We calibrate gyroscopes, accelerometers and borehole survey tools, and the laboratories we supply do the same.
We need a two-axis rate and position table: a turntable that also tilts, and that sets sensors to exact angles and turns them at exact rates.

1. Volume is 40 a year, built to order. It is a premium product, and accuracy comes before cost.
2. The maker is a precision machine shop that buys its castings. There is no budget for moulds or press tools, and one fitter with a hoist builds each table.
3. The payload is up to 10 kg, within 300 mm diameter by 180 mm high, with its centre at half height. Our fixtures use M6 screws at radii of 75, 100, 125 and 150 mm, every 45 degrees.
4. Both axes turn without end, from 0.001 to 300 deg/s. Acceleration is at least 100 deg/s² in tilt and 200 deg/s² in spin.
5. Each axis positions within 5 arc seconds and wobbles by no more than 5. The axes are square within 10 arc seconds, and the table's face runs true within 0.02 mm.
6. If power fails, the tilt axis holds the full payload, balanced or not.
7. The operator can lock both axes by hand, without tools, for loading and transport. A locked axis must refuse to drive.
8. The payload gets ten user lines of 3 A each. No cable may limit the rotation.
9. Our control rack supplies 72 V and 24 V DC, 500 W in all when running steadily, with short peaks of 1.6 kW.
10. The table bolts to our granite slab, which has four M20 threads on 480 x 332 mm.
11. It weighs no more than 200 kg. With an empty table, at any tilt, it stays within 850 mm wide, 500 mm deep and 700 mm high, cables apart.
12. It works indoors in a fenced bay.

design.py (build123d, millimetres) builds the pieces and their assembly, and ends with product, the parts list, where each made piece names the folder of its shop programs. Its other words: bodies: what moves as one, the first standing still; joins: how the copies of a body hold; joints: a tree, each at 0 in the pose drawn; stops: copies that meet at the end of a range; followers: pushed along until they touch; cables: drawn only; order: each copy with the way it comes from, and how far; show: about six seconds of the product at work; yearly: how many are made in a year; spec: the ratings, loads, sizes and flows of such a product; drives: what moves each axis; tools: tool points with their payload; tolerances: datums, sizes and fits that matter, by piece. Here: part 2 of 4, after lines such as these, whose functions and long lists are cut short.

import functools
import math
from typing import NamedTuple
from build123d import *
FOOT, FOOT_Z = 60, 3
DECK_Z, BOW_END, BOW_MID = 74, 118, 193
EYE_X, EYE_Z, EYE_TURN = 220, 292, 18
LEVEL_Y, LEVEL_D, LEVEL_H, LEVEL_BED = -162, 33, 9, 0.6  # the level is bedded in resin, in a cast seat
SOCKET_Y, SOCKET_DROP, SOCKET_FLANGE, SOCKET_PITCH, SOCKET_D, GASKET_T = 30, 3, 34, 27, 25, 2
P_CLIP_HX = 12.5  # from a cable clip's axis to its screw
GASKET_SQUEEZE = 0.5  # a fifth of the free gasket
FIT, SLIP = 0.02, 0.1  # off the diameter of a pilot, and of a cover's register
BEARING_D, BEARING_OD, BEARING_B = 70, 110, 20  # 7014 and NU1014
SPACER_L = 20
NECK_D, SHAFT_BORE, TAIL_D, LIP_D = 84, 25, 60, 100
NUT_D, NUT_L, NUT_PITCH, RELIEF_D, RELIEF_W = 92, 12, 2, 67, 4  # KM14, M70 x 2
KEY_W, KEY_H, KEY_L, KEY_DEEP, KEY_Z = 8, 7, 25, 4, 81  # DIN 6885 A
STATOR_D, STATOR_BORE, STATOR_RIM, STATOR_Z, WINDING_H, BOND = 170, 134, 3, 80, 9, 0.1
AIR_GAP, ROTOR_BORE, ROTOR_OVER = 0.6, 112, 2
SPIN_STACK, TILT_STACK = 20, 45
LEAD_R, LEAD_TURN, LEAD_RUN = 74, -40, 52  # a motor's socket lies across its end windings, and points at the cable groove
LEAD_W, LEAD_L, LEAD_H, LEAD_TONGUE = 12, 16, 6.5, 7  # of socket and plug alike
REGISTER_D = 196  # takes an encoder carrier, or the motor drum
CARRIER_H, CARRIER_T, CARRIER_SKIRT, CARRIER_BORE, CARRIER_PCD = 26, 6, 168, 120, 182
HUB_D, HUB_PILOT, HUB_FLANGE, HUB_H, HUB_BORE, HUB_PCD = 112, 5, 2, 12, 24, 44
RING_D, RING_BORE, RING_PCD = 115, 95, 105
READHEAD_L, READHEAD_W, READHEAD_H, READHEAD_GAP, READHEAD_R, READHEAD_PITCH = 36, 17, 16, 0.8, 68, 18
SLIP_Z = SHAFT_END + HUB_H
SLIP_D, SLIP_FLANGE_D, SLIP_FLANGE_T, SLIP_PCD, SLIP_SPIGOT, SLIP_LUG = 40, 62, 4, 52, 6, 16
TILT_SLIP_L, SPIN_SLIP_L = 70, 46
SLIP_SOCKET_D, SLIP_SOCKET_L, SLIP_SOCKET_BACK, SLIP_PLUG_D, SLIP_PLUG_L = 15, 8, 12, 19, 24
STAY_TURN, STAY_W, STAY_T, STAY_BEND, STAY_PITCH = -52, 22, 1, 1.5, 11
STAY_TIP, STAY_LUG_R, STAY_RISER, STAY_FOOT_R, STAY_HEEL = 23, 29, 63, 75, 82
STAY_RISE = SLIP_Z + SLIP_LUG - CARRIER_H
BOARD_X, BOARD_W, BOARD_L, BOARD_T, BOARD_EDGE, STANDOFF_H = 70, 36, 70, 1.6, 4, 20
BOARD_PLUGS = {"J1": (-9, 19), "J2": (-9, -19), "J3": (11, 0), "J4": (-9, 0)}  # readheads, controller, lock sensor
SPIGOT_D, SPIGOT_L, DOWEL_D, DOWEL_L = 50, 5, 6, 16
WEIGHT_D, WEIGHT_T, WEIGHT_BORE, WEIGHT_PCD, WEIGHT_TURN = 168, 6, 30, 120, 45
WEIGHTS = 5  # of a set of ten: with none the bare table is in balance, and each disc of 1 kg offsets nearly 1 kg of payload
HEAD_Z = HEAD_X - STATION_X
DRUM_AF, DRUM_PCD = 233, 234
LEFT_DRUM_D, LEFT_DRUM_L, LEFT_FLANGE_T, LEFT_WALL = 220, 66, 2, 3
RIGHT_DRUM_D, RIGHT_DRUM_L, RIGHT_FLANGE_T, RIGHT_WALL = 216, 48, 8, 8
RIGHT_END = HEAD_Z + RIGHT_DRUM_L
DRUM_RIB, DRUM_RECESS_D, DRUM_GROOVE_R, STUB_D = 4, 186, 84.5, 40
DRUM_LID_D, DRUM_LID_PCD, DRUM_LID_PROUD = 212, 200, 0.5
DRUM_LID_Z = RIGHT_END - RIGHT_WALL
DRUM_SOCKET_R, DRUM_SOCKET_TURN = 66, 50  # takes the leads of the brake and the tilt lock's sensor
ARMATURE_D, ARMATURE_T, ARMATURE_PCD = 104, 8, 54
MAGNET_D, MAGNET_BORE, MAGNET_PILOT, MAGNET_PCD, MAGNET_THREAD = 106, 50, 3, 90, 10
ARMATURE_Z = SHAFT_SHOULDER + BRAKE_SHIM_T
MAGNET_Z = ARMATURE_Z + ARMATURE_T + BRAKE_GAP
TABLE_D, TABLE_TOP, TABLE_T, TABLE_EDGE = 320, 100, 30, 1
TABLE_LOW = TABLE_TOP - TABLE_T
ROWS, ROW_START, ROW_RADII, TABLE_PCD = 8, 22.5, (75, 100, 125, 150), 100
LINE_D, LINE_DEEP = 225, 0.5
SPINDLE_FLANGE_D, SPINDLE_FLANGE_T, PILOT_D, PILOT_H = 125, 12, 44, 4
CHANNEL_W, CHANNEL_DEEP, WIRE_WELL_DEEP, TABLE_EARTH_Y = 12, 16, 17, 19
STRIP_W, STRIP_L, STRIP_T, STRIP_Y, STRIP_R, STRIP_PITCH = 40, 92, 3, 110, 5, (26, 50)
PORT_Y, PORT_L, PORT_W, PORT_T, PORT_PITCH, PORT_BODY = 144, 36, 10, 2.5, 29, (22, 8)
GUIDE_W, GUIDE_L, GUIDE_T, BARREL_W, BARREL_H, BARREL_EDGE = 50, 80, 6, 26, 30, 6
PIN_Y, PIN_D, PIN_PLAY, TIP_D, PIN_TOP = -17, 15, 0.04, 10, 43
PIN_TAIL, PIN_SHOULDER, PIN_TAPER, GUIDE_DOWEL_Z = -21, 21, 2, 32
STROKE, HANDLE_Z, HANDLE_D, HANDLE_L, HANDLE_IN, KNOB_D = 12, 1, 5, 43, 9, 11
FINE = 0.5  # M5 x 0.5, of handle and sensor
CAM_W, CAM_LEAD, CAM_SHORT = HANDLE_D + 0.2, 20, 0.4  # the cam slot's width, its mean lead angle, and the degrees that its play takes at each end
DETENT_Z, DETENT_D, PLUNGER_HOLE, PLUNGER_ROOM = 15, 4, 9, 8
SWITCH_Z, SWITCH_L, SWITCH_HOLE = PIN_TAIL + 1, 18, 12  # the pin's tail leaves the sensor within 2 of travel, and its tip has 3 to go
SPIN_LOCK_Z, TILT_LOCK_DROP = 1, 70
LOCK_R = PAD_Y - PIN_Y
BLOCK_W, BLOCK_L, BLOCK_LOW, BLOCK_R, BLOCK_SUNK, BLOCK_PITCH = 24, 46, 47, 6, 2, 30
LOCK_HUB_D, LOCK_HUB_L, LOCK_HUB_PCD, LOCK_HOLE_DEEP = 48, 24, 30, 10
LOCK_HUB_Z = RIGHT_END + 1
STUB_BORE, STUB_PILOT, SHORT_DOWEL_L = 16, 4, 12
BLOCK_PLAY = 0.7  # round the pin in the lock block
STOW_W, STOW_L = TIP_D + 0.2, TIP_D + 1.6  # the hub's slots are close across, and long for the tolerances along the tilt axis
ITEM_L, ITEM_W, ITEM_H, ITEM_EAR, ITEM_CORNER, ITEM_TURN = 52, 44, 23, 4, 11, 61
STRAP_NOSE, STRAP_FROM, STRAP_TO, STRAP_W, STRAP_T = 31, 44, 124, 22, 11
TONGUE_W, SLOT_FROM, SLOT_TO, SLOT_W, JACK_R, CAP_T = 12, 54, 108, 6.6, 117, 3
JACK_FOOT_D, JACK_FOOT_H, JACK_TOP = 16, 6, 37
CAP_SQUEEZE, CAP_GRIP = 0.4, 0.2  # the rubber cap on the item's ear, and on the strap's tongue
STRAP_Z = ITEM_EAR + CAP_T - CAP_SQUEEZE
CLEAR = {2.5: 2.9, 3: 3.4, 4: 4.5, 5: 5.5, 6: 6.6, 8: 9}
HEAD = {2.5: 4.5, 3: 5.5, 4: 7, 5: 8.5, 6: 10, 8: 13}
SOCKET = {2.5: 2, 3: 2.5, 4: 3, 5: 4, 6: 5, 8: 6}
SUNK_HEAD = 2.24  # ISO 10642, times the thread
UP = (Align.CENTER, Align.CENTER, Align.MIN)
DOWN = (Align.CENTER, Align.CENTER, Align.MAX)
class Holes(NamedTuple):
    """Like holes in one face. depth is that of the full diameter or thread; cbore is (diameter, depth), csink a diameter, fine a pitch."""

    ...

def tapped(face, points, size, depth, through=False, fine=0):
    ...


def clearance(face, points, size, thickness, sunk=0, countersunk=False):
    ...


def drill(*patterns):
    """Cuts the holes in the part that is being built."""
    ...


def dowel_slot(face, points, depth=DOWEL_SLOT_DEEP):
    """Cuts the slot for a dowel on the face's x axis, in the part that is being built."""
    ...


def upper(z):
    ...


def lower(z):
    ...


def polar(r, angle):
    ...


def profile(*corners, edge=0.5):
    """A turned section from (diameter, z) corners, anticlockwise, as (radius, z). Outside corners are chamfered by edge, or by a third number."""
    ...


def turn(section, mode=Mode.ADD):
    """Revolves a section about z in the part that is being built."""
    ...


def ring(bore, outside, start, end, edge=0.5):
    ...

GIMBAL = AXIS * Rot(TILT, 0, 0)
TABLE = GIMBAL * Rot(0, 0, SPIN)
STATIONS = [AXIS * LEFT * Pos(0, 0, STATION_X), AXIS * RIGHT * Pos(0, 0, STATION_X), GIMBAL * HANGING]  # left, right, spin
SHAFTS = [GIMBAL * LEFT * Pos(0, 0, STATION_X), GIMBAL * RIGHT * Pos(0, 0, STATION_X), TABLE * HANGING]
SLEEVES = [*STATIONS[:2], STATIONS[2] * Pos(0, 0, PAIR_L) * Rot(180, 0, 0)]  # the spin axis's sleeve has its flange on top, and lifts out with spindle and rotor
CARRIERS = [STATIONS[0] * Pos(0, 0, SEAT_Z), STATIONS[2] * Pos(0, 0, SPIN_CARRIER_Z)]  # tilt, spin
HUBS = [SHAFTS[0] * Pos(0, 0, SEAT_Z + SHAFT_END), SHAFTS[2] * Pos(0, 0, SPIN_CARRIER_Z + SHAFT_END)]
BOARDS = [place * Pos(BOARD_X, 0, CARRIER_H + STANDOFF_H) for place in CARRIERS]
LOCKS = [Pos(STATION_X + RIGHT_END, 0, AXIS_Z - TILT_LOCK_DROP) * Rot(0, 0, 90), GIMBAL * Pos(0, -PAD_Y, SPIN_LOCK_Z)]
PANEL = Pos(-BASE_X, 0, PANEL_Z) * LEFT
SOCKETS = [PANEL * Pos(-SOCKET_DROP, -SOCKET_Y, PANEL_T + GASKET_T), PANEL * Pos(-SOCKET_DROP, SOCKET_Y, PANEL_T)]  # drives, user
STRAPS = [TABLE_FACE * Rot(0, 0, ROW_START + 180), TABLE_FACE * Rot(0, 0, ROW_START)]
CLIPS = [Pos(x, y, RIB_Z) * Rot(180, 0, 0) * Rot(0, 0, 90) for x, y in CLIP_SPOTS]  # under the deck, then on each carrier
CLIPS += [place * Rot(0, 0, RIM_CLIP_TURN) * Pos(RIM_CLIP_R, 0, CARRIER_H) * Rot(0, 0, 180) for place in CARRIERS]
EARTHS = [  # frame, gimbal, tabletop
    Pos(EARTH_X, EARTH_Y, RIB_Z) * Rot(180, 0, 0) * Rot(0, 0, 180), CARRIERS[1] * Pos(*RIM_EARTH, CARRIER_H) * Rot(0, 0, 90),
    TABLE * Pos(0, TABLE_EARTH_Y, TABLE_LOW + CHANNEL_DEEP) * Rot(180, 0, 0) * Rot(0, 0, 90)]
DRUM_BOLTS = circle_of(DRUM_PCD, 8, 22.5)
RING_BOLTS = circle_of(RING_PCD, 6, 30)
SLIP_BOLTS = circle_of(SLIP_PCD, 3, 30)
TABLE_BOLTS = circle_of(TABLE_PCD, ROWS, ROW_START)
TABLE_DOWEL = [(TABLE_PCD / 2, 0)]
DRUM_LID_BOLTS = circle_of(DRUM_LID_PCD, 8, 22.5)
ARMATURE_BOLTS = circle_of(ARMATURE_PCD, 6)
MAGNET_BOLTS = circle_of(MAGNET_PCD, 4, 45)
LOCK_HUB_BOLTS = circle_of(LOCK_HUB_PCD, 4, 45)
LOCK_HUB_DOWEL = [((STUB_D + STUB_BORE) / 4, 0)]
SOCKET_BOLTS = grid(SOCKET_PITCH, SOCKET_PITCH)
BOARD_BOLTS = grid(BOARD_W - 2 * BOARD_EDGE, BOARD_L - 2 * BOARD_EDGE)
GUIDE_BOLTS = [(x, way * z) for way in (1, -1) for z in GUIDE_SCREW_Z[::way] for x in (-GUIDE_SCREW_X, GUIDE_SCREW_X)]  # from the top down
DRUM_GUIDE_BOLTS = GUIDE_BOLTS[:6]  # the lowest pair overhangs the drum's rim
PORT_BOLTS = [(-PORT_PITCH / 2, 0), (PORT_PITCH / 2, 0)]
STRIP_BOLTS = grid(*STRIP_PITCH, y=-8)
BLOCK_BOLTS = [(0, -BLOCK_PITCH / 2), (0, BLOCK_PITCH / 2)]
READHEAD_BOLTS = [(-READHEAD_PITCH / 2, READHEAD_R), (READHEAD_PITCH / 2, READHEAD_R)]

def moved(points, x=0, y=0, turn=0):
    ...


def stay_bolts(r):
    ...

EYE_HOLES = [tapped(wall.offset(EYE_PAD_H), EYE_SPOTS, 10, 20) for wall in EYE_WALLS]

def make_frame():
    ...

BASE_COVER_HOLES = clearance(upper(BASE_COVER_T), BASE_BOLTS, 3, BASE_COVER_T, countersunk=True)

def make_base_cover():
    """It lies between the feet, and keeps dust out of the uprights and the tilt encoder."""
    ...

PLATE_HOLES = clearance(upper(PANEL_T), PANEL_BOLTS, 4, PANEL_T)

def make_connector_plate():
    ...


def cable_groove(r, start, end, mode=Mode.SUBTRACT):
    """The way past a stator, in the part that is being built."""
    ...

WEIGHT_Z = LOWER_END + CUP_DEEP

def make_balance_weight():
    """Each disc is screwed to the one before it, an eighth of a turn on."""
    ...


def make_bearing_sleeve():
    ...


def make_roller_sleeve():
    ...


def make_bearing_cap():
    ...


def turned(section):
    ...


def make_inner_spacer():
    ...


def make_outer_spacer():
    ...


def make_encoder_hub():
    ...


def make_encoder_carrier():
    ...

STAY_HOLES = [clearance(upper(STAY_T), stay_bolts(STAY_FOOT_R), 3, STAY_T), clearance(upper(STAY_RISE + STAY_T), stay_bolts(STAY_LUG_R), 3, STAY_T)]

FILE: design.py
def make_slip_ring_stay():
    """A thin Z that keeps the slip ring's body from turning, and gives with its run-out."""
    with BuildPart() as stay:
        with BuildSketch(Plane.XZ) as side:
            Polygon(
                (STAY_RISER, 0), (STAY_HEEL, 0), (STAY_HEEL, STAY_T), (STAY_RISER + STAY_T, STAY_T), (STAY_RISER + STAY_T, STAY_RISE + STAY_T),
                (STAY_TIP, STAY_RISE + STAY_T), (STAY_TIP, STAY_RISE), (STAY_RISER, STAY_RISE), align=None)
            bends = side.vertices().filter_by_position(Axis.X, STAY_RISER, STAY_RISER + STAY_T).sort_by(Axis.Y)
            fillet(bends[1:3], STAY_BEND)
            fillet([v for v in side.vertices() if (Vector(v) - Vector(bends[0])).length < 0.01 or (Vector(v) - Vector(bends[3])).length < 0.01], STAY_BEND + STAY_T)
        extrude(amount=STAY_W / 2, both=True)
        drill(*STAY_HOLES)
    return stay.part


BOARD_R, BOARD_HOLE = 2, 3.2


def make_feedback_board():
    with BuildPart() as board:
        with BuildSketch():
            RectangleRounded(BOARD_W, BOARD_L, BOARD_R)
            with Locations(*BOARD_BOLTS):
                Circle(BOARD_HOLE / 2, mode=Mode.SUBTRACT)
        extrude(amount=BOARD_T)
    return board.part


# ---------------------------------------------------------------- Drums
DRUM_BLANK_D = 253  # over the corners of the flange
LEFT_DRUM_END = HEAD_Z + LEFT_DRUM_L
LEFT_DRUM_SECTION = profile(
    (LEFT_DRUM_D - 2 * LEFT_WALL, HEAD_Z), (DRUM_BLANK_D, HEAD_Z, 0), (DRUM_BLANK_D, HEAD_Z + LEFT_FLANGE_T, 0), (LEFT_DRUM_D, HEAD_Z + LEFT_FLANGE_T), (LEFT_DRUM_D, LEFT_DRUM_END, 1),
    (0, LEFT_DRUM_END), (0, LEFT_DRUM_END - LEFT_WALL), (LEFT_DRUM_D - 2 * LEFT_WALL, LEFT_DRUM_END - LEFT_WALL))
LEFT_DRUM_HOLES = clearance(upper(HEAD_Z + LEFT_FLANGE_T), DRUM_BOLTS, 4, LEFT_FLANGE_T)


def octagon(length):
    """Trims a drum's flange to the head that it sits on."""
    with BuildSketch(upper(STATOR_Z)) as outline:
        RegularPolygon(DRUM_AF / 2, 8, major_radius=False, rotation=22.5)
    extrude(outline.sketch, amount=HEAD_Z + length - STATOR_Z, mode=Mode.INTERSECT)


def make_left_drum():
    with BuildPart() as drum:
        turn(LEFT_DRUM_SECTION)
        octagon(LEFT_DRUM_L)
        drill(LEFT_DRUM_HOLES)
    return drum.part


TILT_STATOR_END = STATOR_Z + TILT_STACK
DRUM_RIM = RIGHT_END - DRUM_LID_PROUD
MOTOR_DRUM_SECTION = profile(
    (STATOR_D + BOND, STATOR_Z, 1), (REGISTER_D - SLIP, STATOR_Z, 1), (REGISTER_D - SLIP, HEAD_Z), (DRUM_BLANK_D, HEAD_Z, 0), (DRUM_BLANK_D, HEAD_Z + RIGHT_FLANGE_T, 0),
    (RIGHT_DRUM_D, HEAD_Z + RIGHT_FLANGE_T), (RIGHT_DRUM_D, DRUM_RIM), (DRUM_LID_D + SLIP, DRUM_RIM, 0.3), (DRUM_LID_D + SLIP, DRUM_LID_Z), (DRUM_RECESS_D, DRUM_LID_Z),
    (DRUM_RECESS_D, TILT_STATOR_END + DRUM_RIB), (STATOR_D - 2 * STATOR_RIM, TILT_STATOR_END + DRUM_RIB), (STATOR_D - 2 * STATOR_RIM, TILT_STATOR_END), (STATOR_D + BOND, TILT_STATOR_END))
MOTOR_DRUM_HOLES = clearance(upper(HEAD_Z + RIGHT_FLANGE_T), DRUM_BOLTS, 4, RIGHT_FLANGE_T, sunk=4.4)
DRUM_LID_THREADS = tapped(upper(DRUM_LID_Z), DRUM_LID_BOLTS, 4, 9.5)


def make_motor_drum():
    """It goes on with its stator before the rotor, and is open for the rotor, the brake and their plugs."""
    with BuildPart() as drum:
        turn(MOTOR_DRUM_SECTION)
        octagon(RIGHT_DRUM_L)
        cable_groove(DRUM_GROOVE_R, STATOR_Z, DRUM_LID_Z)
        drill(MOTOR_DRUM_HOLES, DRUM_LID_THREADS)
    return drum.part


DRUM_LID_SECTION = profile(
    (STUB_D + 1, DRUM_LID_Z - MAGNET_PILOT), (MAGNET_BORE - SLIP, DRUM_LID_Z - MAGNET_PILOT), (MAGNET_BORE - SLIP, DRUM_LID_Z), (DRUM_LID_D, DRUM_LID_Z), (DRUM_LID_D, RIGHT_END),
    (STUB_D + 1, RIGHT_END))
DRUM_LID_HOLES = [clearance(upper(RIGHT_END), bolts, 4, RIGHT_WALL, countersunk=True) for bolts in (DRUM_LID_BOLTS, MAGNET_BOLTS)]
DRUM_LOCK_HOLES = [
    tapped(upper(RIGHT_END), [(z - TILT_LOCK_DROP, x) for x, z in DRUM_GUIDE_BOLTS], 4, RIGHT_WALL, True),
    *[Holes(upper(RIGHT_END), [(z - TILT_LOCK_DROP, 0)], kind, d, RIGHT_WALL, True)
      for z, kind, d in ((GUIDE_DOWEL_Z, "ream", DOWEL_D + FIT), (DETENT_Z, "drill", PLUNGER_HOLE), (SWITCH_Z, "drill", SWITCH_HOLE))],
]


def make_drum_lid():
    """It carries the brake's magnet inside and the tilt lock outside."""
    with BuildPart() as lid:
        turn(DRUM_LID_SECTION)
        drill(*DRUM_LID_HOLES, *DRUM_LOCK_HOLES)
    return lid.part


# ---------------------------------------------------------------- Tabletop
TABLE_HOLES = clearance(upper(TABLE_TOP), TABLE_BOLTS, 8, TABLE_T, sunk=9)
TABLE_THREADS = tapped(upper(TABLE_TOP), [polar(r, ROW_START + k * 360 / ROWS) for k in range(ROWS) for r in ROW_RADII], 6, 14)
PORT_THREADS = tapped(upper(TABLE_TOP - PORT_T), moved(PORT_BOLTS, y=-PORT_Y), 2.5, 5)
TABLE_LOW_HOLES = [
    tapped(lower(TABLE_LOW + STRIP_T), moved(STRIP_BOLTS, y=STRIP_Y) + moved(STRIP_BOLTS, y=-STRIP_Y, turn=180), 3, 6.5),
    tapped(lower(TABLE_LOW + BLOCK_SUNK), moved(BLOCK_BOLTS, -LOCK_R), 5, 12.5),
]
TABLE_EARTH = tapped(lower(TABLE_LOW + CHANNEL_DEEP), [(0, -TABLE_EARTH_Y)], 5, 8)
PORT_WELL = (PORT_BODY[0] + 2, PORT_BODY[1] + 1)


def make_tabletop():
    with BuildPart() as table:
        turn(profile((0, TABLE_LOW), (TABLE_D, TABLE_LOW), (TABLE_D, TABLE_TOP), (0, TABLE_TOP), edge=TABLE_EDGE))
        turn([(LINE_D / 2, TABLE_TOP - LINE_DEEP), (LINE_D / 2 + LINE_DEEP, TABLE_TOP), (LINE_D / 2 - LINE_DEEP, TABLE_TOP)], Mode.SUBTRACT)  # centring line
        with BuildSketch(upper(TABLE_TOP)):  # the front socket lies flush
            with Locations((0, -PORT_Y)):
                SlotOverall(PORT_L + 1, PORT_W + 1)
        extrude(amount=-PORT_T, mode=Mode.SUBTRACT)
        with BuildSketch(upper(TABLE_LOW)):
            with Locations((0, -PORT_Y)):
                SlotOverall(*PORT_WELL)
        extrude(amount=TABLE_T, mode=Mode.SUBTRACT)
        with Locations((0, 0, TABLE_LOW)):
            Cylinder(PILOT_D / 2, PILOT_H + 0.5, align=UP, mode=Mode.SUBTRACT)
            Cylinder(SHAFT_BORE / 2, WIRE_WELL_DEEP, align=UP, mode=Mode.SUBTRACT)
        with BuildSketch(upper(TABLE_LOW)):  # wire channel, from the spindle to both sockets
            SlotCenterToCenter(2 * PORT_Y - CHANNEL_W / 2, CHANNEL_W, rotation=90)
            with Locations((0, PORT_Y)):
                SlotOverall(*PORT_WELL)
        extrude(amount=CHANNEL_DEEP, mode=Mode.SUBTRACT)
        with BuildSketch(upper(TABLE_LOW)):
            with Locations((0, -STRIP_Y), (0, STRIP_Y)):
                RectangleRounded(STRIP_W + 0.5, STRIP_L + 0.5, STRIP_R + 0.25)
        extrude(amount=STRIP_T, mode=Mode.SUBTRACT)
        with BuildSketch(upper(TABLE_LOW)):
            with Locations((-LOCK_R, 0)):
                RectangleRounded(BLOCK_W, BLOCK_L, BLOCK_R)
        extrude(amount=BLOCK_SUNK, mode=Mode.SUBTRACT)
        dowel_slot(lower(TABLE_LOW), TABLE_DOWEL)
        drill(TABLE_HOLES, TABLE_THREADS, PORT_THREADS, *TABLE_LOW_HOLES, TABLE_EARTH)
    return table.part


STRIP_HOLES = clearance(upper(STRIP_T), STRIP_BOLTS, 3, STRIP_T, countersunk=True)
STRIP_THREADS = tapped(upper(STRIP_T), moved(PORT_BOLTS, y=PORT_Y - STRIP_Y), 2.5, STRIP_T, True)


def channel_cover(socket):
    with BuildPart() as cover:
        with BuildSketch():
            RectangleRounded(STRIP_W, STRIP_L, STRIP_R)
            if socket:
                with Locations((0, PORT_Y - STRIP_Y)):
                    SlotOverall(PORT_BODY[0] + 0.5, PORT_BODY[1] + 0.5, mode=Mode.SUBTRACT)
        extrude(amount=STRIP_T)
        drill(STRIP_HOLES, *[STRIP_THREADS] * socket)
    return cover.part


def make_channel_cover():
    return channel_cover(False)


def make_socket_cover():
    return channel_cover(True)


JACK_THREAD = tapped(upper(STRAP_T), [(JACK_R, 0)], 6, STRAP_T, True)
STRAP_R = 2
STRAP_OUTLINE = [(STRAP_NOSE, -TONGUE_W / 2), (STRAP_FROM, -TONGUE_W / 2), (STRAP_FROM, -STRAP_W / 2), (STRAP_TO, -STRAP_W / 2)]
STRAP_OUTLINE += [(x, -y) for x, y in STRAP_OUTLINE[::-1]]
TONGUE_T = 7


def make_strap_clamp():
    with BuildPart() as strap:
        with BuildSketch() as plan:
            Polygon(*STRAP_OUTLINE, align=None)
            fillet(plan.vertices(), STRAP_R)
            with Locations(((SLOT_FROM + SLOT_TO) / 2, 0)):
                SlotOverall(SLOT_TO - SLOT_FROM, SLOT_W, mode=Mode.SUBTRACT)
        extrude(amount=STRAP_T)
        with Locations((STRAP_FROM, 0, TONGUE_T)):
            Box(STRAP_FROM, STRAP_W, STRAP_T, align=(Align.MAX, Align.CENTER, Align.MIN), mode=Mode.SUBTRACT)
        drill(JACK_THREAD)
    return strap.part


# ---------------------------------------------------------------- Stow locks
GUIDE_FRONT, GUIDE_BACK = Plane.XZ.offset(GUIDE_T), Plane((0, 0, 0), x_dir=(1, 0, 0), z_dir=(0, 1, 0))
GUIDE_HOLES = clearance(GUIDE_FRONT, GUIDE_BOLTS, 4, GUIDE_T)
GUIDE_THREADS = [tapped(GUIDE_BACK, [(0, -DETENT_Z)], 8, -PIN_Y - PIN_D / 2 + 2, True), tapped(GUIDE_BACK, [(0, -SWITCH_Z)], 5, -PIN_Y - PIN_D / 2 + 1, True, FINE)]
GUIDE_DOWEL = Holes(GUIDE_BACK, [(0, -GUIDE_DOWEL_Z)], "ream", DOWEL_D, SHORT_DOWEL_L / 2)  # it takes the pin's side load off the screws
GUIDE_BORE_L = GUIDE_L / 2 + PIN_SHOULDER + STROKE + 2
GUIDE_BORES = [Holes(lower(-GUIDE_L / 2), [(0, -PIN_Y)], "ream", PIN_D, GUIDE_BORE_L), Holes(lower(-GUIDE_L / 2), [(0, -PIN_Y)], "drill", TIP_D + 0.5, GUIDE_L, True)]
GUIDE_R = 3
CAM_IN, CAM_OUT = PIN_D / 2 - 2, BARREL_W / 2 + 4  # radii: from inside the bore to outside the barrel


def cam_place(angle):
    """Where the handle lies when it has turned so far: x along it, z across the slot."""
    return Pos(0, PIN_Y, HANDLE_Z + STROKE * angle / 180) * Rot(0, 0, 180 + angle) * Rot(CAM_LEAD, 0, 0)


def cam_slot():
    """Half a turn of a helix, with round ends that stop the handle."""
    start, end = CAM_SHORT, 180 - CAM_SHORT
    with BuildPart() as slot:
        with BuildLine() as track:
            Helix(2 * STROKE, STROKE * (end - start) / 180, CAM_IN)
        with BuildSketch(Plane(cam_place(start) * Rot(90, 0, 0))) as section:
            with Locations((CAM_IN, 0)):
                Rectangle(CAM_OUT - CAM_IN, CAM_W, align=(Align.MIN, Align.CENTER))
        sweep(section.sketch, path=cam_place(start) * Rot(-CAM_LEAD, 0, 0) * track.line, is_frenet=True)
        for angle, half in ((start, 180), (end, 0)):
            with Locations(cam_place(angle) * Pos(CAM_IN, 0) * Rot(0, 90, 0) * Rot(0, 0, half)):
                Cylinder(CAM_W / 2, CAM_OUT - CAM_IN, arc_size=180, align=(Align.CENTER, Align.MIN, Align.MIN))
    return slot.part


def make_lock_guide():
    slot = cam_slot()
    with BuildPart() as guide:
        with BuildSketch(Plane.XZ):
            RectangleRounded(GUIDE_W, GUIDE_L, GUIDE_R)
        extrude(amount=GUIDE_T)
        Box(BARREL_W, BARREL_H, GUIDE_L, align=(Align.CENTER, Align.MAX, Align.CENTER))
        chamfer(guide.edges().filter_by(Axis.Z).group_by(Axis.Y)[0], BARREL_EDGE)
        drill(*GUIDE_BORES, GUIDE_HOLES, *GUIDE_THREADS, GUIDE_DOWEL)
        add(slot, mode=Mode.SUBTRACT)
    return guide.part


PIN_SECTION = profile(
    (0, PIN_TAIL), (PIN_D - PIN_PLAY, PIN_TAIL, 0.3), (PIN_D - PIN_PLAY, PIN_SHOULDER - PIN_TAPER), (TIP_D - PIN_PLAY, PIN_SHOULDER), (TIP_D - PIN_PLAY, PIN_TOP, 1), (0, PIN_TOP))
PIN_SKIN = (PIN_D - PIN_PLAY) / 2
PIN_THREAD = tapped(Plane((-PIN_SKIN, 0, HANDLE_Z), z_dir=(-1, 0, 0)), [(0, 0)], HANDLE_D, 2 * PIN_SKIN, True, FINE)
DIMPLES = [Plane((0, PIN_SKIN, DETENT_Z), z_dir=(0, 1, 0)), Plane((0, -PIN_SKIN, DETENT_Z - STROKE), z_dir=(0, -1, 0))]  # withdrawn, engaged
DIMPLE_DEEP = DETENT_D / 2  # flanks of 45 degrees: the ball holds the knob with 3.4 N, and friction adds to that


def make_lock_pin():
    with BuildPart() as pin:
        turn(PIN_SECTION)
        drill(PIN_THREAD)
        with Locations(*DIMPLES):
            Cone(0, DETENT_D / 2, DIMPLE_DEEP, align=DOWN, mode=Mode.SUBTRACT)
    return pin.part


HANDLE_START = PIN_D / 2 - HANDLE_IN
KNOB_NECK = HANDLE_L - math.sqrt(KNOB_D**2 - HANDLE_D**2) / 2


def make_lock_handle():
    with BuildPart() as handle:
        turn(profile((0, HANDLE_START), (HANDLE_D, HANDLE_START), (HANDLE_D, HANDLE_L, 0), (0, HANDLE_L)))
        with Locations((0, 0, HANDLE_L)):
            Sphere(KNOB_D / 2)
    return handle.part


BLOCK_H = TABLE_LOW + BLOCK_SUNK - BLOCK_LOW
BLOCK_HOLES = clearance(upper(BLOCK_H), BLOCK_BOLTS, 5, BLOCK_H, sunk=5.5)
BLOCK_BORE = Holes(upper(BLOCK_H), [(0, 0)], "drill", TIP_D + BLOCK_PLAY, BLOCK_H, True, csink=TIP_D + 2)


def make_lock_block():
    with BuildPart() as block:
        with BuildSketch():
            RectangleRounded(BLOCK_W - SLIP / 2, BLOCK_L - SLIP / 2, BLOCK_R)
        extrude(amount=BLOCK_H)
        chamfer(block.edges().group_by(Axis.Z)[0] + block.edges().group_by(Axis.Z)[-1], 0.5)
        drill(BLOCK_HOLES, BLOCK_BORE)
    return block.part


LOCK_HUB_SECTION = profile((0, -STUB_PILOT), (STUB_BORE - FIT, -STUB_PILOT), (STUB_BORE - FIT, 0), (LOCK_HUB_D, 0), (LOCK_HUB_D, LOCK_HUB_L, 1), (0, LOCK_HUB_L))
LOCK_HUB_HOLES = clearance(upper(LOCK_HUB_L), LOCK_HUB_BOLTS, 4, LOCK_HUB_L, sunk=4.4)
LOCK_HUB_SLOT_DEEP = SHORT_DOWEL_L / 2 + 0.5
STOW_FACES = [Plane((*polar(LOCK_HUB_D / 2, a), RIGHT_END - PIN_Y - LOCK_HUB_Z), x_dir=(0, 0, 1), z_dir=(*polar(1, a), 0)) for a in (0, 90, 180, 270)]


def make_lock_hub():
    with BuildPart() as hub:
        turn(LOCK_HUB_SECTION)
        with BuildSketch(*STOW_FACES):
            SlotOverall(STOW_L, STOW_W)
        extrude(amount=-LOCK_HOLE_DEEP, mode=Mode.SUBTRACT)
        dowel_slot(lower(0), LOCK_HUB_DOWEL, LOCK_HUB_SLOT_DEEP)
        drill(LOCK_HUB_HOLES)
    return hub.part


# ---------------------------------------------------------------- Bought: screws and pins
def hexagon_socket(af, top, depth):
    with BuildSketch(upper(top)) as socket:
        RegularPolygon(af / 2, 6, major_radius=False)
    extrude(socket.sketch, amount=-depth, mode=Mode.SUBTRACT)


@functools.cache
def make_cap_screw(d, length):  # ISO 4762
    with BuildPart() as screw:
        turn(profile((0, -length), (d, -length, 0.12 * d), (d, 0), (HEAD[d], 0, 0), (HEAD[d], d, 0.1 * d), (0, d)))
        hexagon_socket(SOCKET[d], d, 0.55 * d)
    return screw.part


@functools.cache
def make_sunk_screw(d, length):  # ISO 10642
    with BuildPart() as screw:
        turn(profile((0, -length), (d, -length, 0.1 * d), (d, (1 - SUNK_HEAD) * d / 2), (SUNK_HEAD * d, 0, 0), (0, 0)))
        hexagon_socket(0.6 * d, 0, 0.44 * d)
    return screw.part


def make_button_screw(d, length):  # ISO 7380
    with BuildPart() as screw:
        with BuildSketch(Plane.XZ):
            with BuildLine():
                dome = RadiusArc((0.875 * d, 0.08 * d), (0.36 * d, 0.55 * d), -d)
                Polyline(dome @ 1, (0, 0.55 * d), (0, -length), (0.4 * d, -length), (d / 2, 0.1 * d - length), (d / 2, 0), (0.875 * d, 0), dome @ 0)
            make_face()
        revolve(axis=Axis.Z)
        hexagon_socket(0.6 * d, 0.55 * d, 0.33 * d)
    return screw.part


def make_dowel(d, length):  # ISO 2338
    return turned(ring(0, d, 0, length, 0.1 * d))


WASHER_BORE, WASHER_T = {5: 5.3, 6: 6.4}, {5: 1, 6: 1.6}


def make_washer(d):  # ISO 7089
    return turned(ring(WASHER_BORE[d], 2 * d, 0, WASHER_T[d], 0))


def make_key():
    with BuildPart() as key:
        with BuildSketch():
            SlotOverall(KEY_L, KEY_W)
        extrude(amount=KEY_H)
    return key.part


def make_lock_nut():
    with BuildPart() as nut:
        turn(profile((BEARING_D, 0), (NECK_D, 0, 0), (NUT_D, 3), (NUT_D, NUT_L), (BEARING_D, NUT_L)))
        with PolarLocations(NUT_D / 2, 4):
            Box(7, 8, NUT_L, align=UP, mode=Mode.SUBTRACT)  # spanner slots
    return nut.part


EYE_THREAD = 17


def make_eye_bolt():  # DIN 580 M10
    with BuildPart() as bolt:
        turn(profile((0, -EYE_THREAD), (10, -EYE_THREAD, 0.9), (10, 0), (25, 0, 0), (25, 3.6, 0), (5.6, 8), (0, 8)))
        with Locations(Location((0, 0, 22.5), (90, 0, 0))):
            Torus(17.5, 5)
    return bolt.part


def make_standoff():
    with BuildPart() as standoff:
        with BuildSketch():
            RegularPolygon(2.75, 6, major_radius=False, rotation=30)
        extrude(amount=STANDOFF_H)
        Cylinder(1.5, 6, align=DOWN)
        with Locations((0, 0, STANDOFF_H)):
            Cylinder(1.5, 6, align=DOWN, mode=Mode.SUBTRACT)
    return standoff.part


P_CLIP_D = 8  # diameter of the cable, pipe or hose that it holds
P_CLIP_W = 12  # width of the steel band
P_CLIP_T = 0.8  # thickness of the band
P_CLIP_LINER = 1.5  # thickness of the rubber under the band
P_CLIP_BEND = 1.5  # inner radius of the upper leg's bend
P_CLIP_HOLE = 5.3  # screw hole
P_CLIP_END = 18.5  # from the bundle's axis to the legs' end
P_CLIP_RUN = 4.7  # straight rubber on the lower leg
P_CLIP_ARC = 281  # how far the rubber goes round the loop
P_CLIP_WIDE = 14.4  # width over the rubber


def make_p_clip_band():
    r, b = P_CLIP_D / 2 + P_CLIP_LINER + P_CLIP_T / 2, P_CLIP_BEND + P_CLIP_T / 2  # to the middle of the band: the loop, the upper leg's bend
    zl, zu = r + P_CLIP_T / 2, 1.5 * P_CLIP_T + 0.2
    fall = math.asin((zl - zu - b) / (r + b))
    xb = (r + b) * math.cos(fall)
    deg = math.degrees(fall)
    with BuildPart() as band:
        with BuildLine(Plane.XZ) as path:
            Line((P_CLIP_END, P_CLIP_T / 2), (0, P_CLIP_T / 2))
            CenterArc((0, zl), r, -90, -270 - deg)
            CenterArc((xb, zu + b), b, 180 - deg, 90 + deg)
            Line((xb, zu), (P_CLIP_END, zu))
        with BuildSketch(Plane(origin=(P_CLIP_END, 0, P_CLIP_T / 2), x_dir=(0, 1, 0), z_dir=(-1, 0, 0))):
            Rectangle(P_CLIP_W, P_CLIP_T)
        sweep(path=path.line)
        with Locations((P_CLIP_HX, 0)):
            Cylinder(P_CLIP_HOLE / 2, 10, mode=Mode.SUBTRACT)
        fillet(band.edges().filter_by(Axis.Z).group_by(Axis.X)[-1], 0.4 * P_CLIP_W)  # the legs' rounded ends
    return band.part


def make_p_clip_liner():
    r = P_CLIP_D / 2 + P_CLIP_LINER  # the band's inside
    zl = r + P_CLIP_T
    with BuildPart() as liner:
        with BuildSketch(Plane.YZ) as channel:  # a channel that grips the band's edges
            with Locations((0, (P_CLIP_T + P_CLIP_LINER - 0.8) / 2)):
                Rectangle(P_CLIP_WIDE, P_CLIP_T + P_CLIP_LINER + 0.8)
            with Locations((0, P_CLIP_T / 2)):
                Rectangle(P_CLIP_W + 0.1, P_CLIP_T + 0.1, mode=Mode.SUBTRACT)
            with Locations((0, -0.5)):
                Rectangle(P_CLIP_W - 4, 1.2, mode=Mode.SUBTRACT)
        extrude(amount=P_CLIP_RUN)
        revolve(channel.sketch, axis=Axis((0, 0, zl), (0, 1, 0)), revolution_arc=P_CLIP_ARC)
        split(bisect_by=Plane.XY)  # the screw presses the lips flat on the face below
    return liner.part


RING_TERMINAL_HOLE = 5.3  # hole in the ring
RING_TERMINAL_B = 9.5  # ring's outer diameter
RING_TERMINAL_T = 0.8  # ring thickness
RING_TERMINAL_F = 7.3  # from the stud's axis to the sleeve
RING_TERMINAL_H = 10.5  # sleeve length
RING_TERMINAL_BARREL = 4.0  # barrel's outer diameter; its bore is BARREL - 2 T
RING_TERMINAL_BARRELL = 4.8  # barrel length
RING_TERMINAL_SLEEVE = 4.9  # sleeve diameter before crimping


def make_ring_terminal_terminal():
    with BuildPart() as terminal:
        with BuildSketch():
            Circle(RING_TERMINAL_B / 2)
            with Locations((RING_TERMINAL_F / 2 - 0.1, 0)):
                Rectangle(RING_TERMINAL_F - 0.2, 0.85 * RING_TERMINAL_BARREL)  # the neck, which runs into the barrel
            Circle(RING_TERMINAL_HOLE / 2, mode=Mode.SUBTRACT)
        extrude(amount=RING_TERMINAL_T)
        with BuildSketch(Plane.YZ.offset(RING_TERMINAL_F - 0.8)):
            with Locations((0, RING_TERMINAL_BARREL / 2)):
                Circle(RING_TERMINAL_BARREL / 2)
                Circle(RING_TERMINAL_BARREL / 2 - RING_TERMINAL_T, mode=Mode.SUBTRACT)
        extrude(amount=RING_TERMINAL_BARRELL)
    return terminal.part


def make_ring_terminal_sleeve():
    with BuildPart() as sleeve:
        with BuildSketch(Plane.YZ.offset(RING_TERMINAL_F)):
            with Locations((0, RING_TERMINAL_BARREL / 2)):
                Circle(RING_TERMINAL_SLEEVE / 2)
                Circle(RING_TERMINAL_BARREL / 2 + 0.03, mode=Mode.SUBTRACT)
        extrude(amount=RING_TERMINAL_H)
        fillet(sleeve.edges().filter_by(GeomType.CIRCLE).group_by(Axis.X)[-1].sort_by(SortBy.RADIUS)[-1], 0.2)
    return sleeve.part


# ---------------------------------------------------------------- Bought: bearings, motors, encoders and slip rings
RACE_D, BALL_D, BALLS = (BEARING_D + BEARING_OD) / 2, 12, 20
ROLLER_D, ROLLERS = 10, 20


def race(bore, outside, outer=False):
    with BuildPart() as part:
        with BuildSketch(Plane.XZ):
            Polygon(*ring(bore, outside, 0, BEARING_B, 0.8), align=None)
            with Locations((RACE_D / 2, BEARING_B / 2)):
                Circle(BALL_D / 2 + 0.03, mode=Mode.SUBTRACT)
                if outer:
                    Rectangle(BALL_D - 1.4, BEARING_B, align=(Align.CENTER, Align.MIN), mode=Mode.SUBTRACT)
        revolve(axis=Axis.Z)
        for z in (1, BEARING_B - 2) * outer:
            turn(ring(RACE_D - 5.4, RACE_D + BALL_D, z, z + 1, 0))  # seals that do not touch the inner ring
    return part.part


def make_ball_outer_ring():
    return race(RACE_D + 6, BEARING_OD, True)


def make_ball_inner_ring():
    return race(BEARING_D, RACE_D - 6)


def make_balls():
    with BuildPart() as balls:
        turn(ring(RACE_D - 2, RACE_D + 2, 3, BEARING_B - 3, 0))  # cage
        with Locations((0, 0, BEARING_B / 2)):
            with PolarLocations(RACE_D / 2, BALLS):
                Sphere(BALL_D / 2)
    return balls.part


def make_roller_outer_ring():
    with BuildPart() as part:
        turn(ring(RACE_D + 6, BEARING_OD, 0, BEARING_B, 0.8))
        with Locations((0, 0, BEARING_B / 2)):
            Cylinder((RACE_D + ROLLER_D) / 2, ROLLER_D, mode=Mode.SUBTRACT)
    return part.part


def make_roller_inner_ring():
    return turned(ring(BEARING_D, RACE_D - ROLLER_D, 0, BEARING_B, 0.8))


def make_rollers():
    with BuildPart() as rollers:
        turn(ring(RACE_D - 3, RACE_D + 3, 3, BEARING_B - 3, 0))  # cage
        with Locations((0, 0, BEARING_B / 2)):
            with PolarLocations(RACE_D / 2, ROLLERS):
                Cylinder(ROLLER_D / 2 - 0.02, ROLLER_D - 0.04)
    return rollers.part


SLOTS, POLES = 36, 42


def make_stator(stack):
    with BuildPart() as stator:
        turn(ring(STATOR_BORE, STATOR_D, 0, stack, 0.3))
        with PolarLocations(STATOR_BORE / 2, SLOTS):
            Box(2.4, 1.2, stack, align=UP, mode=Mode.SUBTRACT)  # slot mouths
    return stator.part


def make_windings(stack):
    bore, outside = STATOR_BORE + 3, STATOR_D - 2 * STATOR_RIM - 2
    with BuildPart() as windings:
        for z in (-WINDING_H, stack):
            turn(ring(bore, outside, z, z + WINDING_H, 2))
        with Locations((0, 0, -WINDING_H), (0, 0, stack + WINDING_H)):
            with PolarLocations((bore + outside) / 4, SLOTS, 180 / SLOTS):
                Box(20, 1.5, 1.5 * WINDING_H, mode=Mode.SUBTRACT)  # between the coils
    return windings.part

def lead_tongue(mode, grip=0):
    """The keyed part of a flat plug that enters its socket."""
    with BuildSketch(Plane.XZ) as face:
        with Locations((0, LEAD_H / 2)):
            Rectangle(LEAD_W - 2 + grip, LEAD_H - 2 + grip)
        chamfer(face.vertices().group_by(Axis.Y)[-1], 1.5)
    extrude(face.sketch, amount=-LEAD_TONGUE, mode=mode)


def make_lead_socket():
    with BuildPart() as socket:
        Box(LEAD_W, LEAD_L, LEAD_H, align=(Align.CENTER, Align.MIN, Align.MIN))
        lead_tongue(Mode.SUBTRACT)
    return socket.part


def make_lead_plug():
    with BuildPart() as plug:
        Box(LEAD_W, LEAD_L, LEAD_H, align=(Align.CENTER, Align.MAX, Align.MIN))
        chamfer(plug.edges().filter_by(Axis.Y), 1)
        lead_tongue(Mode.ADD, FIT)
    return plug.part


ARMATURE_HOLES = clearance(upper(ARMATURE_Z + ARMATURE_T), ARMATURE_BOLTS, 4, ARMATURE_T, sunk=4.4)


def make_brake_armature():
    """Hub, diaphragm spring and friction disc in one."""
    with BuildPart() as armature:
        turn(ring(STUB_D + SLIP, ARMATURE_D, ARMATURE_Z, ARMATURE_Z + ARMATURE_T))
        drill(ARMATURE_HOLES)
    return armature.part


def make_brake_magnet():
    with BuildPart() as magnet:
        turn(ring(MAGNET_BORE, MAGNET_D, MAGNET_Z, DRUM_LID_Z))
        turn(ring(ARMATURE_D - 24, ARMATURE_D - 12, MAGNET_Z, MAGNET_Z + 1, 0), Mode.SUBTRACT)  # between its two poles
        drill(tapped(upper(DRUM_LID_Z), MAGNET_BOLTS, 4, MAGNET_THREAD))
    return magnet.part


def make_rotor(stack):
    outside = STATOR_BORE - 2 * AIR_GAP
    with BuildPart() as rotor:
        turn(ring(ROTOR_BORE, outside, -ROTOR_OVER, stack + ROTOR_OVER))
        with Locations((0, 0, stack / 2)):
            with PolarLocations(outside / 2, POLES):
                Box(8, 0.5, stack + 2 * ROTOR_OVER, mode=Mode.SUBTRACT)  # between the magnets
    return rotor.part


RING_HOLES = clearance(upper(HUB_H), RING_BOLTS, 3, HUB_H - HUB_FLANGE)


def make_encoder_ring():
    with BuildPart() as scale_ring:
        turn(ring(RING_BORE, RING_D, HUB_FLANGE, HUB_H))
        drill(RING_HOLES)
    return scale_ring.part


READHEAD_HOLES = clearance(upper(READHEAD_H), READHEAD_BOLTS, 3, READHEAD_H)


def make_readhead():
    with BuildPart() as readhead:
        with Locations((0, RING_D / 2 + READHEAD_GAP)):
            Box(READHEAD_L, READHEAD_W, READHEAD_H, align=(Align.CENTER, Align.MIN, Align.MIN))
        chamfer(readhead.edges().filter_by(Axis.Z), 1.5)
        drill(READHEAD_HOLES)
    return readhead.part


SLIP_CORE_D = 22
SLIP_HOLES = clearance(upper(SLIP_FLANGE_T), SLIP_BOLTS, 3, SLIP_FLANGE_T)


ROTOR_SOCKET = Pos(0, 0, -SLIP_SPIGOT) * Rot(180, 0, 0)


def stator_socket(length):
    """On the side of a slip ring, toward the carrier's notch."""
    return Rot(0, 0, 180 - STAY_TURN) * Pos(SLIP_D / 2 + 1, 0, length - SLIP_SOCKET_BACK) * Rot(0, 90, 0)


def keyed_shell(place, mode=Mode.ADD):
    with BuildSketch(Plane(place)) as shell:
        Circle(SLIP_SOCKET_D / 2)
        with Locations((SLIP_SOCKET_D / 2, 0)):
            Rectangle(2, 2)
    extrude(shell.sketch, amount=SLIP_SOCKET_L, mode=mode)


def make_slip_rotor(length):
    with BuildPart() as rotor:
        turn(profile(
            (0, -SLIP_SPIGOT), (HUB_BORE - FIT, -SLIP_SPIGOT), (HUB_BORE - FIT, 0), (SLIP_FLANGE_D, 0), (SLIP_FLANGE_D, SLIP_FLANGE_T), (SLIP_CORE_D, SLIP_FLANGE_T),
            (SLIP_CORE_D, length - 3), (0, length - 3)))
        keyed_shell(ROTOR_SOCKET)
        drill(SLIP_HOLES)
    return rotor.part


def make_slip_stator(length):
    with BuildPart() as stator:
        turn(profile((SLIP_CORE_D + 0.05, SLIP_FLANGE_T + 1), (SLIP_D, SLIP_FLANGE_T + 1), (SLIP_D, length, 1), (0, length), (0, length - 2.5), (SLIP_CORE_D + 0.05, length - 2.5)))
        with Locations((SLIP_D / 2 - 4, 0, SLIP_LUG)):
            Box(20, STAY_W - 2, 6, align=(Align.MIN, Align.CENTER, Align.MAX))  # torque lug
        with Locations(stator_socket(length)):
            Cylinder(SLIP_PLUG_D / 2, 5, align=DOWN)
        keyed_shell(stator_socket(length))
        drill(tapped(upper(SLIP_LUG), stay_bolts(STAY_LUG_R), 3, 6, True))
    return stator.part


def make_slip_plug():
    with BuildPart() as plug:
        turn(ring(0, SLIP_PLUG_D, 0, SLIP_PLUG_L))
        keyed_shell(Location(), Mode.SUBTRACT)
    return plug.part


SWITCH_FACE = -PIN_Y - PIN_D / 2 - 0.5


def make_lock_switch():
    return turned(ring(0, 5, 0, SWITCH_L, 0.4))


def make_thin_nut():  # ISO 4035 M5
    with BuildPart() as nut:
        turn(ring(5, 9.3, 0, 2.5))
        with BuildSketch():
            RegularPolygon(4, 6, major_radius=False)
        extrude(amount=2.5, mode=Mode.INTERSECT)
    return nut.part


HEADER_H, HEADER_FLOOR, HEADER_WALL, MATED_H = 6, 1.8, 0.5, 8  # JST PH and PHD, 2 mm pitch


def header_size(rows, ways):
    return 4 + rows / 2, 2 * ways + 1.9


@functools.cache
def make_header(rows, ways):
    w, length = header_size(rows, ways)
    with BuildPart() as header:
        Box(w, length, HEADER_H, align=UP)
        with Locations((0, 0, HEADER_FLOOR)):
            Box(w - 2 * HEADER_WALL, length - 2 * HEADER_WALL, HEADER_H, align=UP, mode=Mode.SUBTRACT)
            Box(w, length - 4.9, HEADER_H, align=(Align.MIN, Align.CENTER, Align.MIN), mode=Mode.SUBTRACT)  # keyway
    return header.part


@functools.cache
def make_header_plug(rows, ways):
    w, length = header_size(rows, ways)
    with BuildPart() as plug:
        with Locations((0, 0, HEADER_FLOOR)):
            Box(w - 2 * HEADER_WALL + FIT, length - 2 * HEADER_WALL + FIT, MATED_H - HEADER_FLOOR, align=UP)
            Box(w / 2, length - 5.1, MATED_H - HEADER_FLOOR, align=(Align.MIN, Align.CENTER, Align.MIN))  # key
        with Locations((0, 0, MATED_H)):
            Box(w, length, 1, align=DOWN)  # finger grip
    return plug.part


BALL_PLUNGER_D = 8  # thread, M
BALL_PLUNGER_L = 16  # body length, without the nose
BALL_PLUNGER_NOSE = 4.5  # ball diameter
BALL_PLUNGER_S = 1.5  # stroke; the nose stands out as far
BALL_PLUNGER_SLOT = 1.2  # screwdriver slot's width
BALL_PLUNGER_DEEP = 1.5  # depth of the slot
PLUNGER_FACE = -PIN_Y - PIN_SKIN - 0.2
BALL_Y = PIN_Y + PIN_SKIN - DIMPLE_DEEP + BALL_PLUNGER_NOSE / math.sqrt(2)  # seated in a dimple


def make_ball_plunger_body():
    r = BALL_PLUNGER_NOSE / 2
    lip = 0.12 * r
    mouth = math.sqrt(r * r - max(0, r - BALL_PLUNGER_S - lip) ** 2) + 0.02
    with BuildPart() as body:
        with Locations((0, 0, -BALL_PLUNGER_L / 2)):
            Cylinder(BALL_PLUNGER_D / 2, BALL_PLUNGER_L)
        chamfer(body.edges().filter_by(GeomType.CIRCLE), 0.08 * BALL_PLUNGER_D)
        with Locations((0, 0, -lip / 2)):
            Cylinder(mouth, lip, mode=Mode.SUBTRACT)  # rolled in, keeps the ball
        with Locations((0, 0, -lip - 0.3 * BALL_PLUNGER_L)):
            Cylinder(r + 0.05, 0.6 * BALL_PLUNGER_L, mode=Mode.SUBTRACT)  # room for the spring
        with Locations((0, 0, BALL_PLUNGER_DEEP / 2 - BALL_PLUNGER_L)):
            Box(2 * BALL_PLUNGER_D, BALL_PLUNGER_SLOT, BALL_PLUNGER_DEEP, mode=Mode.SUBTRACT)
    return body.part


def make_ball_plunger_ball():
    with BuildPart() as ball:
        with Locations((0, 0, BALL_PLUNGER_S - BALL_PLUNGER_NOSE / 2)):
            Sphere(BALL_PLUNGER_NOSE / 2)
    return ball.part


# ---------------------------------------------------------------- Bought: connectors, level, test item
SOCKET_T, SOCKET_NOSE, SOCKET_TAIL, PLUG_L = 3, 15, 14, 54
SOCKET_HOLES = clearance(upper(SOCKET_T), SOCKET_BOLTS, 3, SOCKET_T)


def socket_flange(thickness):
    with BuildSketch() as flange:
        RectangleRounded(SOCKET_FLANGE, SOCKET_FLANGE, 3.5)
        with Locations(*SOCKET_BOLTS):
            Circle(CLEAR[3] / 2, mode=Mode.SUBTRACT)
    extrude(flange.sketch, amount=thickness)


def make_panel_socket():
    with BuildPart() as socket:
        socket_flange(SOCKET_T)
        turn(profile((0, -SOCKET_TAIL), (SOCKET_D, -SOCKET_TAIL), (SOCKET_D, SOCKET_NOSE), (SOCKET_D - 4, SOCKET_NOSE), (SOCKET_D - 4, 8), (0, 8)))
        with Locations((SOCKET_D / 2 - 2, 0, 8)):
            Box(3, 2.5, 6, align=UP)  # key
    return socket.part


def make_socket_gasket():
    with BuildPart() as gasket:
        socket_flange(GASKET_T + GASKET_SQUEEZE)
        Cylinder(SOCKET_D / 2, GASKET_T + GASKET_SQUEEZE, align=UP, mode=Mode.SUBTRACT)
    return gasket.part


def make_drive_plug():
    with BuildPart() as plug:
        turn(profile(
            (SOCKET_D, 6.5), (31, 6.5), (31, 14), (29, 14), (29, 16), (31, 16), (31, 23), (26, 23), (26, 27), (30, 27), (30, 40, 2), (21, 40), (21, 46), (0, 46),
            (0, SOCKET_NOSE), (SOCKET_D, SOCKET_NOSE)))
        with Locations((0, 0, 29)):
            with PolarLocations(16.4, 12):
                Cylinder(2.2, 11, align=UP, mode=Mode.SUBTRACT)  # grip
        with Locations((0, 0, 46)):
            Box(27, 12, PLUG_L - 46, align=UP)  # cable clamp
            Cylinder(9, PLUG_L - 46, align=UP)
    return plug.part


def make_dust_cap():
    return turned(profile((SOCKET_D, 7), (28, 7), (28, 19, 1), (20, 19), (20, 16.5), (0, 16.5), (0, SOCKET_NOSE), (SOCKET_D, SOCKET_NOSE)))


PORT_SHELL, PORT_TAIL, PORT_PLUG_H = 2, 8, 12
PORT_HOLES = clearance(upper(PORT_T), PORT_BOLTS, 2.5, PORT_T)


def port_shell(grow):
    with BuildSketch(upper(PORT_T)) as shell:
        Trapezoid(PORT_BODY[0] - 1 + grow, PORT_BODY[1] - 2 + grow, 80)
        fillet(shell.vertices(), 1.5)
    return shell.sketch


def make_table_socket():
    with BuildPart() as socket:
        with BuildSketch():
            SlotOverall(PORT_L, PORT_W)
        extrude(amount=PORT_T)
        with BuildSketch():
            SlotOverall(*PORT_BODY)
        extrude(amount=-PORT_TAIL)
        extrude(port_shell(0), amount=PORT_SHELL)
        extrude(port_shell(-1.5), amount=PORT_SHELL, mode=Mode.SUBTRACT)
        drill(PORT_HOLES)
    return socket.part


def make_item_plug():
    with BuildPart() as plug:
        with BuildSketch(upper(PORT_T)):
            RectangleRounded(PORT_BODY[0] + 1.5, PORT_W, 2)
        extrude(amount=PORT_PLUG_H)
        extrude(port_shell(-2 * FIT), amount=PORT_SHELL, mode=Mode.SUBTRACT)
    return plug.part


VIAL_D = 26


def make_level_case():
    return turned(profile((0, 0), (LEVEL_D - 0.2, 0), (LEVEL_D - 0.2, LEVEL_H + 0.5), (VIAL_D, LEVEL_H + 0.5), (VIAL_D, 2), (0, 2)))


def make_level_vial():
    return turned(ring(0, VIAL_D, 2, LEVEL_H - 0.5, 0))


def make_test_item():
    with BuildPart() as item:
        with BuildSketch():
            RectangleRounded(ITEM_L, ITEM_W, 3)
            with GridLocations(ITEM_L - 8, ITEM_W - 8, 2, 2):
                Circle(1.7, mode=Mode.SUBTRACT)
        extrude(amount=ITEM_EAR)
        with BuildSketch() as case:
            Rectangle(ITEM_L, ITEM_W)
            chamfer(case.vertices(), ITEM_CORNER + 2)
            fillet(case.vertices(), 4)
        extrude(amount=ITEM_H)
        chamfer(item.edges().group_by(Axis.Z)[-1], 1)
        with BuildSketch(upper(ITEM_H)) as recess:
            Rectangle(ITEM_L - 10, ITEM_W - 10)
            chamfer(recess.vertices(), ITEM_CORNER - 1)
        extrude(amount=-0.4, mode=Mode.SUBTRACT)
        with Locations(Location((ITEM_L / 2, 0, ITEM_H / 2 - 2), (0, 90, 0))):
            Cylinder(4, 6, align=UP)  # cable gland
    return item.part


def make_nose_cap():
    with BuildPart() as cap:
        with Locations((STRAP_FROM - STRAP_R, 0, -CAP_T)):
            Box(STRAP_FROM - STRAP_R - STRAP_NOSE + CAP_T, TONGUE_W + 2 * CAP_T, TONGUE_T + 2 * CAP_T, align=(Align.MAX, Align.CENTER, Align.MIN))
        fillet(cap.edges().filter_by(Axis.X) + cap.edges().group_by(Axis.X)[0], CAP_T - 1)
        with Locations((STRAP_NOSE, 0, 0)):
            Box(STRAP_FROM, TONGUE_W - 2 * CAP_GRIP, TONGUE_T, align=(Align.MIN, Align.CENTER, Align.MIN), mode=Mode.SUBTRACT)
    return cap.part


def make_jack_stud():
    return turned(ring(0, 6, 2, JACK_TOP, 0.6))


def make_jack_foot():
    with BuildPart() as foot:
        turn(profile((0, 0), (JACK_FOOT_D, 0), (JACK_FOOT_D - 2, JACK_FOOT_H), (6, JACK_FOOT_H, 0), (6, 2), (0, 2)))
    return foot.part


# ---------------------------------------------------------------- Assembly
def seats(holes, places, lift=0):
    return [seat for place in places for seat in holes.seats(place, lift)]


PAIRS = [SLEEVES[0], SLEEVES[2]]
FRONT_AND_REAR = [Pos(0, 0, BEARING_B) * Rot(180, 0, 0), Pos(0, 0, BEARING_B + SPACER_L)]  # back to back
TILT_MOTOR, SPIN_MOTOR = (station * Pos(0, 0, STATOR_Z) * Rot(0, 0, LEAD_TURN) for station in STATIONS[1:])
MOTOR_PLUGS = [motor * Pos(-LEAD_R, 0, stack + WINDING_H) for motor, stack in ((TILT_MOTOR, TILT_STACK), (SPIN_MOTOR, SPIN_STACK))]
DRUM_PLUG = STATIONS[1] * Rot(0, 0, DRUM_SOCKET_TURN) * Pos(-DRUM_SOCKET_R, 0, DRUM_LID_Z - LEAD_H)
STACK = [GIMBAL * lower(WEIGHT_Z - k * WEIGHT_T).location * Rot(0, 0, k * WEIGHT_TURN) for k in range(WEIGHTS)]
BASE_COVER = lower(FOOT_Z).location
READHEADS = [place * Rot(0, 0, a) * Pos(0, 0, CARRIER_H) for place in CARRIERS for a in (0, 180)]
SLIP_ROTORS = [place * Pos(0, 0, HUB_H) for place in HUBS]
SLIP_STATORS = [place * Rot(0, 0, STAY_TURN) * Pos(0, 0, SLIP_Z) for place in CARRIERS]
SLIP_PLUGS = [(rotor * ROTOR_SOCKET, stator * stator_socket(length)) for rotor, stator, length in zip(SLIP_ROTORS, SLIP_STATORS, (TILT_SLIP_L, SPIN_SLIP_L))]
PINS = [place * Pos(0, PIN_Y, 0) for place in LOCKS]
STRIPS = [TABLE * Rot(0, 0, a) * Pos(0, -STRIP_Y, TABLE_LOW + STRIP_T) * Rot(180, 0, 0) for a in (0, 180)]
BLOCK = TABLE * Pos(-LOCK_R, 0, TABLE_LOW + BLOCK_SUNK) * Rot(180, 0, 0)
LOCK_HUB = SHAFTS[1] * Pos(0, 0, LOCK_HUB_Z)
CLAMP_SCREWS = [place * Pos(r, 0, STRAP_Z + STRAP_T) for place, r in zip(STRAPS, ROW_RADII)]
EYES = [seat * Rot(0, 0, 90 - EYE_TURN * (k == 0)) for k, seat in enumerate(EYE_HOLES[0].seats() + EYE_HOLES[1].seats())]
CLIP_SEATS = [place * Pos(P_CLIP_HX, 0, 2 * P_CLIP_T + 0.2) for place in CLIPS]
HEADERS = {"Readhead": ("J1", "J2"), "Controller": ("J3",), "Sensor": ("J4",)}
ON_BOARDS = {name: [place * Pos(*BOARD_PLUGS[j], BOARD_T) for place in BOARDS for j in refs] for name, refs in HEADERS.items()}
OUTWARD = Rot(90, 0, 0)  # z toward the front of a lock

if __name__ == "__main__":
    bearing_sleeve, bearing_cap, inner_spacer, outer_spacer = make_bearing_sleeve(), make_bearing_cap(), make_inner_spacer(), make_outer_spacer()
    outer_ring, inner_ring, balls, lock_nut, key = make_ball_outer_ring(), make_ball_inner_ring(), make_balls(), make_lock_nut(), make_key()
    carrier, encoder_hub, encoder_ring, readhead = make_encoder_carrier(), make_encoder_hub(), make_encoder_ring(), make_readhead()
    stay, board, standoff, weight = make_slip_ring_stay(), make_feedback_board(), make_standoff(), make_balance_weight()
    lead_socket, lead_plug, slip_plug, short_dowel = make_lead_socket(), make_lead_plug(), make_slip_plug(), make_dowel(DOWEL_D, SHORT_DOWEL_L)
    guide, pin, handle, switch, plunger, ball = make_lock_guide(), make_lock_pin(), make_lock_handle(), make_lock_switch(), make_ball_plunger_body(), make_ball_plunger_ball()
    strap, nose_cap, stud, foot, washer, clamp_screw = make_strap_clamp(), make_nose_cap(), make_jack_stud(), make_jack_foot(), make_washer(6), make_button_screw(6, 30)
    eye_bolt, panel_socket, table_socket, dowel = make_eye_bolt(), make_panel_socket(), make_table_socket(), make_dowel(DOWEL_D, DOWEL_L)
    assembly = Compound(children=[
        Location() * make_frame(),  # Frame-1
        BASE_COVER * make_base_cover(),  # Base cover-1
        *[seat * make_sunk_screw(3, 8) for seat in BASE_COVER_HOLES.seats(BASE_COVER)],  # Base cover screw
        *[place * eye_bolt for place in EYES],  # Eye bolt
        Pos(0, LEVEL_Y, DECK_Z - LEVEL_H) * make_level_case(),  # Level case-1
        Pos(0, LEVEL_Y, DECK_Z - LEVEL_H) * make_level_vial(),  # Level vial-1
        *[place * make_p_clip_band() for place in CLIPS],  # Clip band
        *[place * make_p_clip_liner() for place in CLIPS],  # Clip liner
        *[seat * make_washer(5) for seat in CLIP_SEATS],  # Clip washer
        *[seat * Pos(0, 0, WASHER_T[5]) * make_cap_screw(5, 8) for seat in CLIP_SEATS],  # Clip screw
        *[place * make_ring_terminal_terminal() for place in EARTHS],  # Earth terminal
        *[place * make_ring_terminal_sleeve() for place in EARTHS],  # Earth terminal sleeve
        *[place * Pos(0, 0, RING_TERMINAL_T) * make_washer(5) for place in EARTHS],  # Earth washer
        *[place * Pos(0, 0, RING_TERMINAL_T + WASHER_T[5]) * make_cap_screw(5, 8) for place in EARTHS],  # Earth screw
        PANEL * make_connector_plate(),  # Connector plate-1
        *[seat * make_cap_screw(4, 10) for seat in PLATE_HOLES.seats(PANEL)],  # Plate screw
        SOCKETS[0] * Pos(0, 0, -GASKET_T) * make_socket_gasket(),  # Socket gasket-1
        SOCKETS[0] * panel_socket,  # Drive socket-1
        SOCKETS[1] * panel_socket,  # User socket-1
        *[seat * make_cap_screw(3, 8) for seat in SOCKET_HOLES.seats(SOCKETS[0])],  # Drive socket screw
        *[seat * make_cap_screw(3, 6) for seat in SOCKET_HOLES.seats(SOCKETS[1])],  # User socket screw
        SOCKETS[0] * make_drive_plug(),  # Drive plug-1
        SOCKETS[1] * make_dust_cap(),  # Dust cap-1
        *[place * bearing_sleeve for place in PAIRS],  # Bearing sleeve
        STATIONS[1] * make_roller_sleeve(),  # Roller sleeve-1
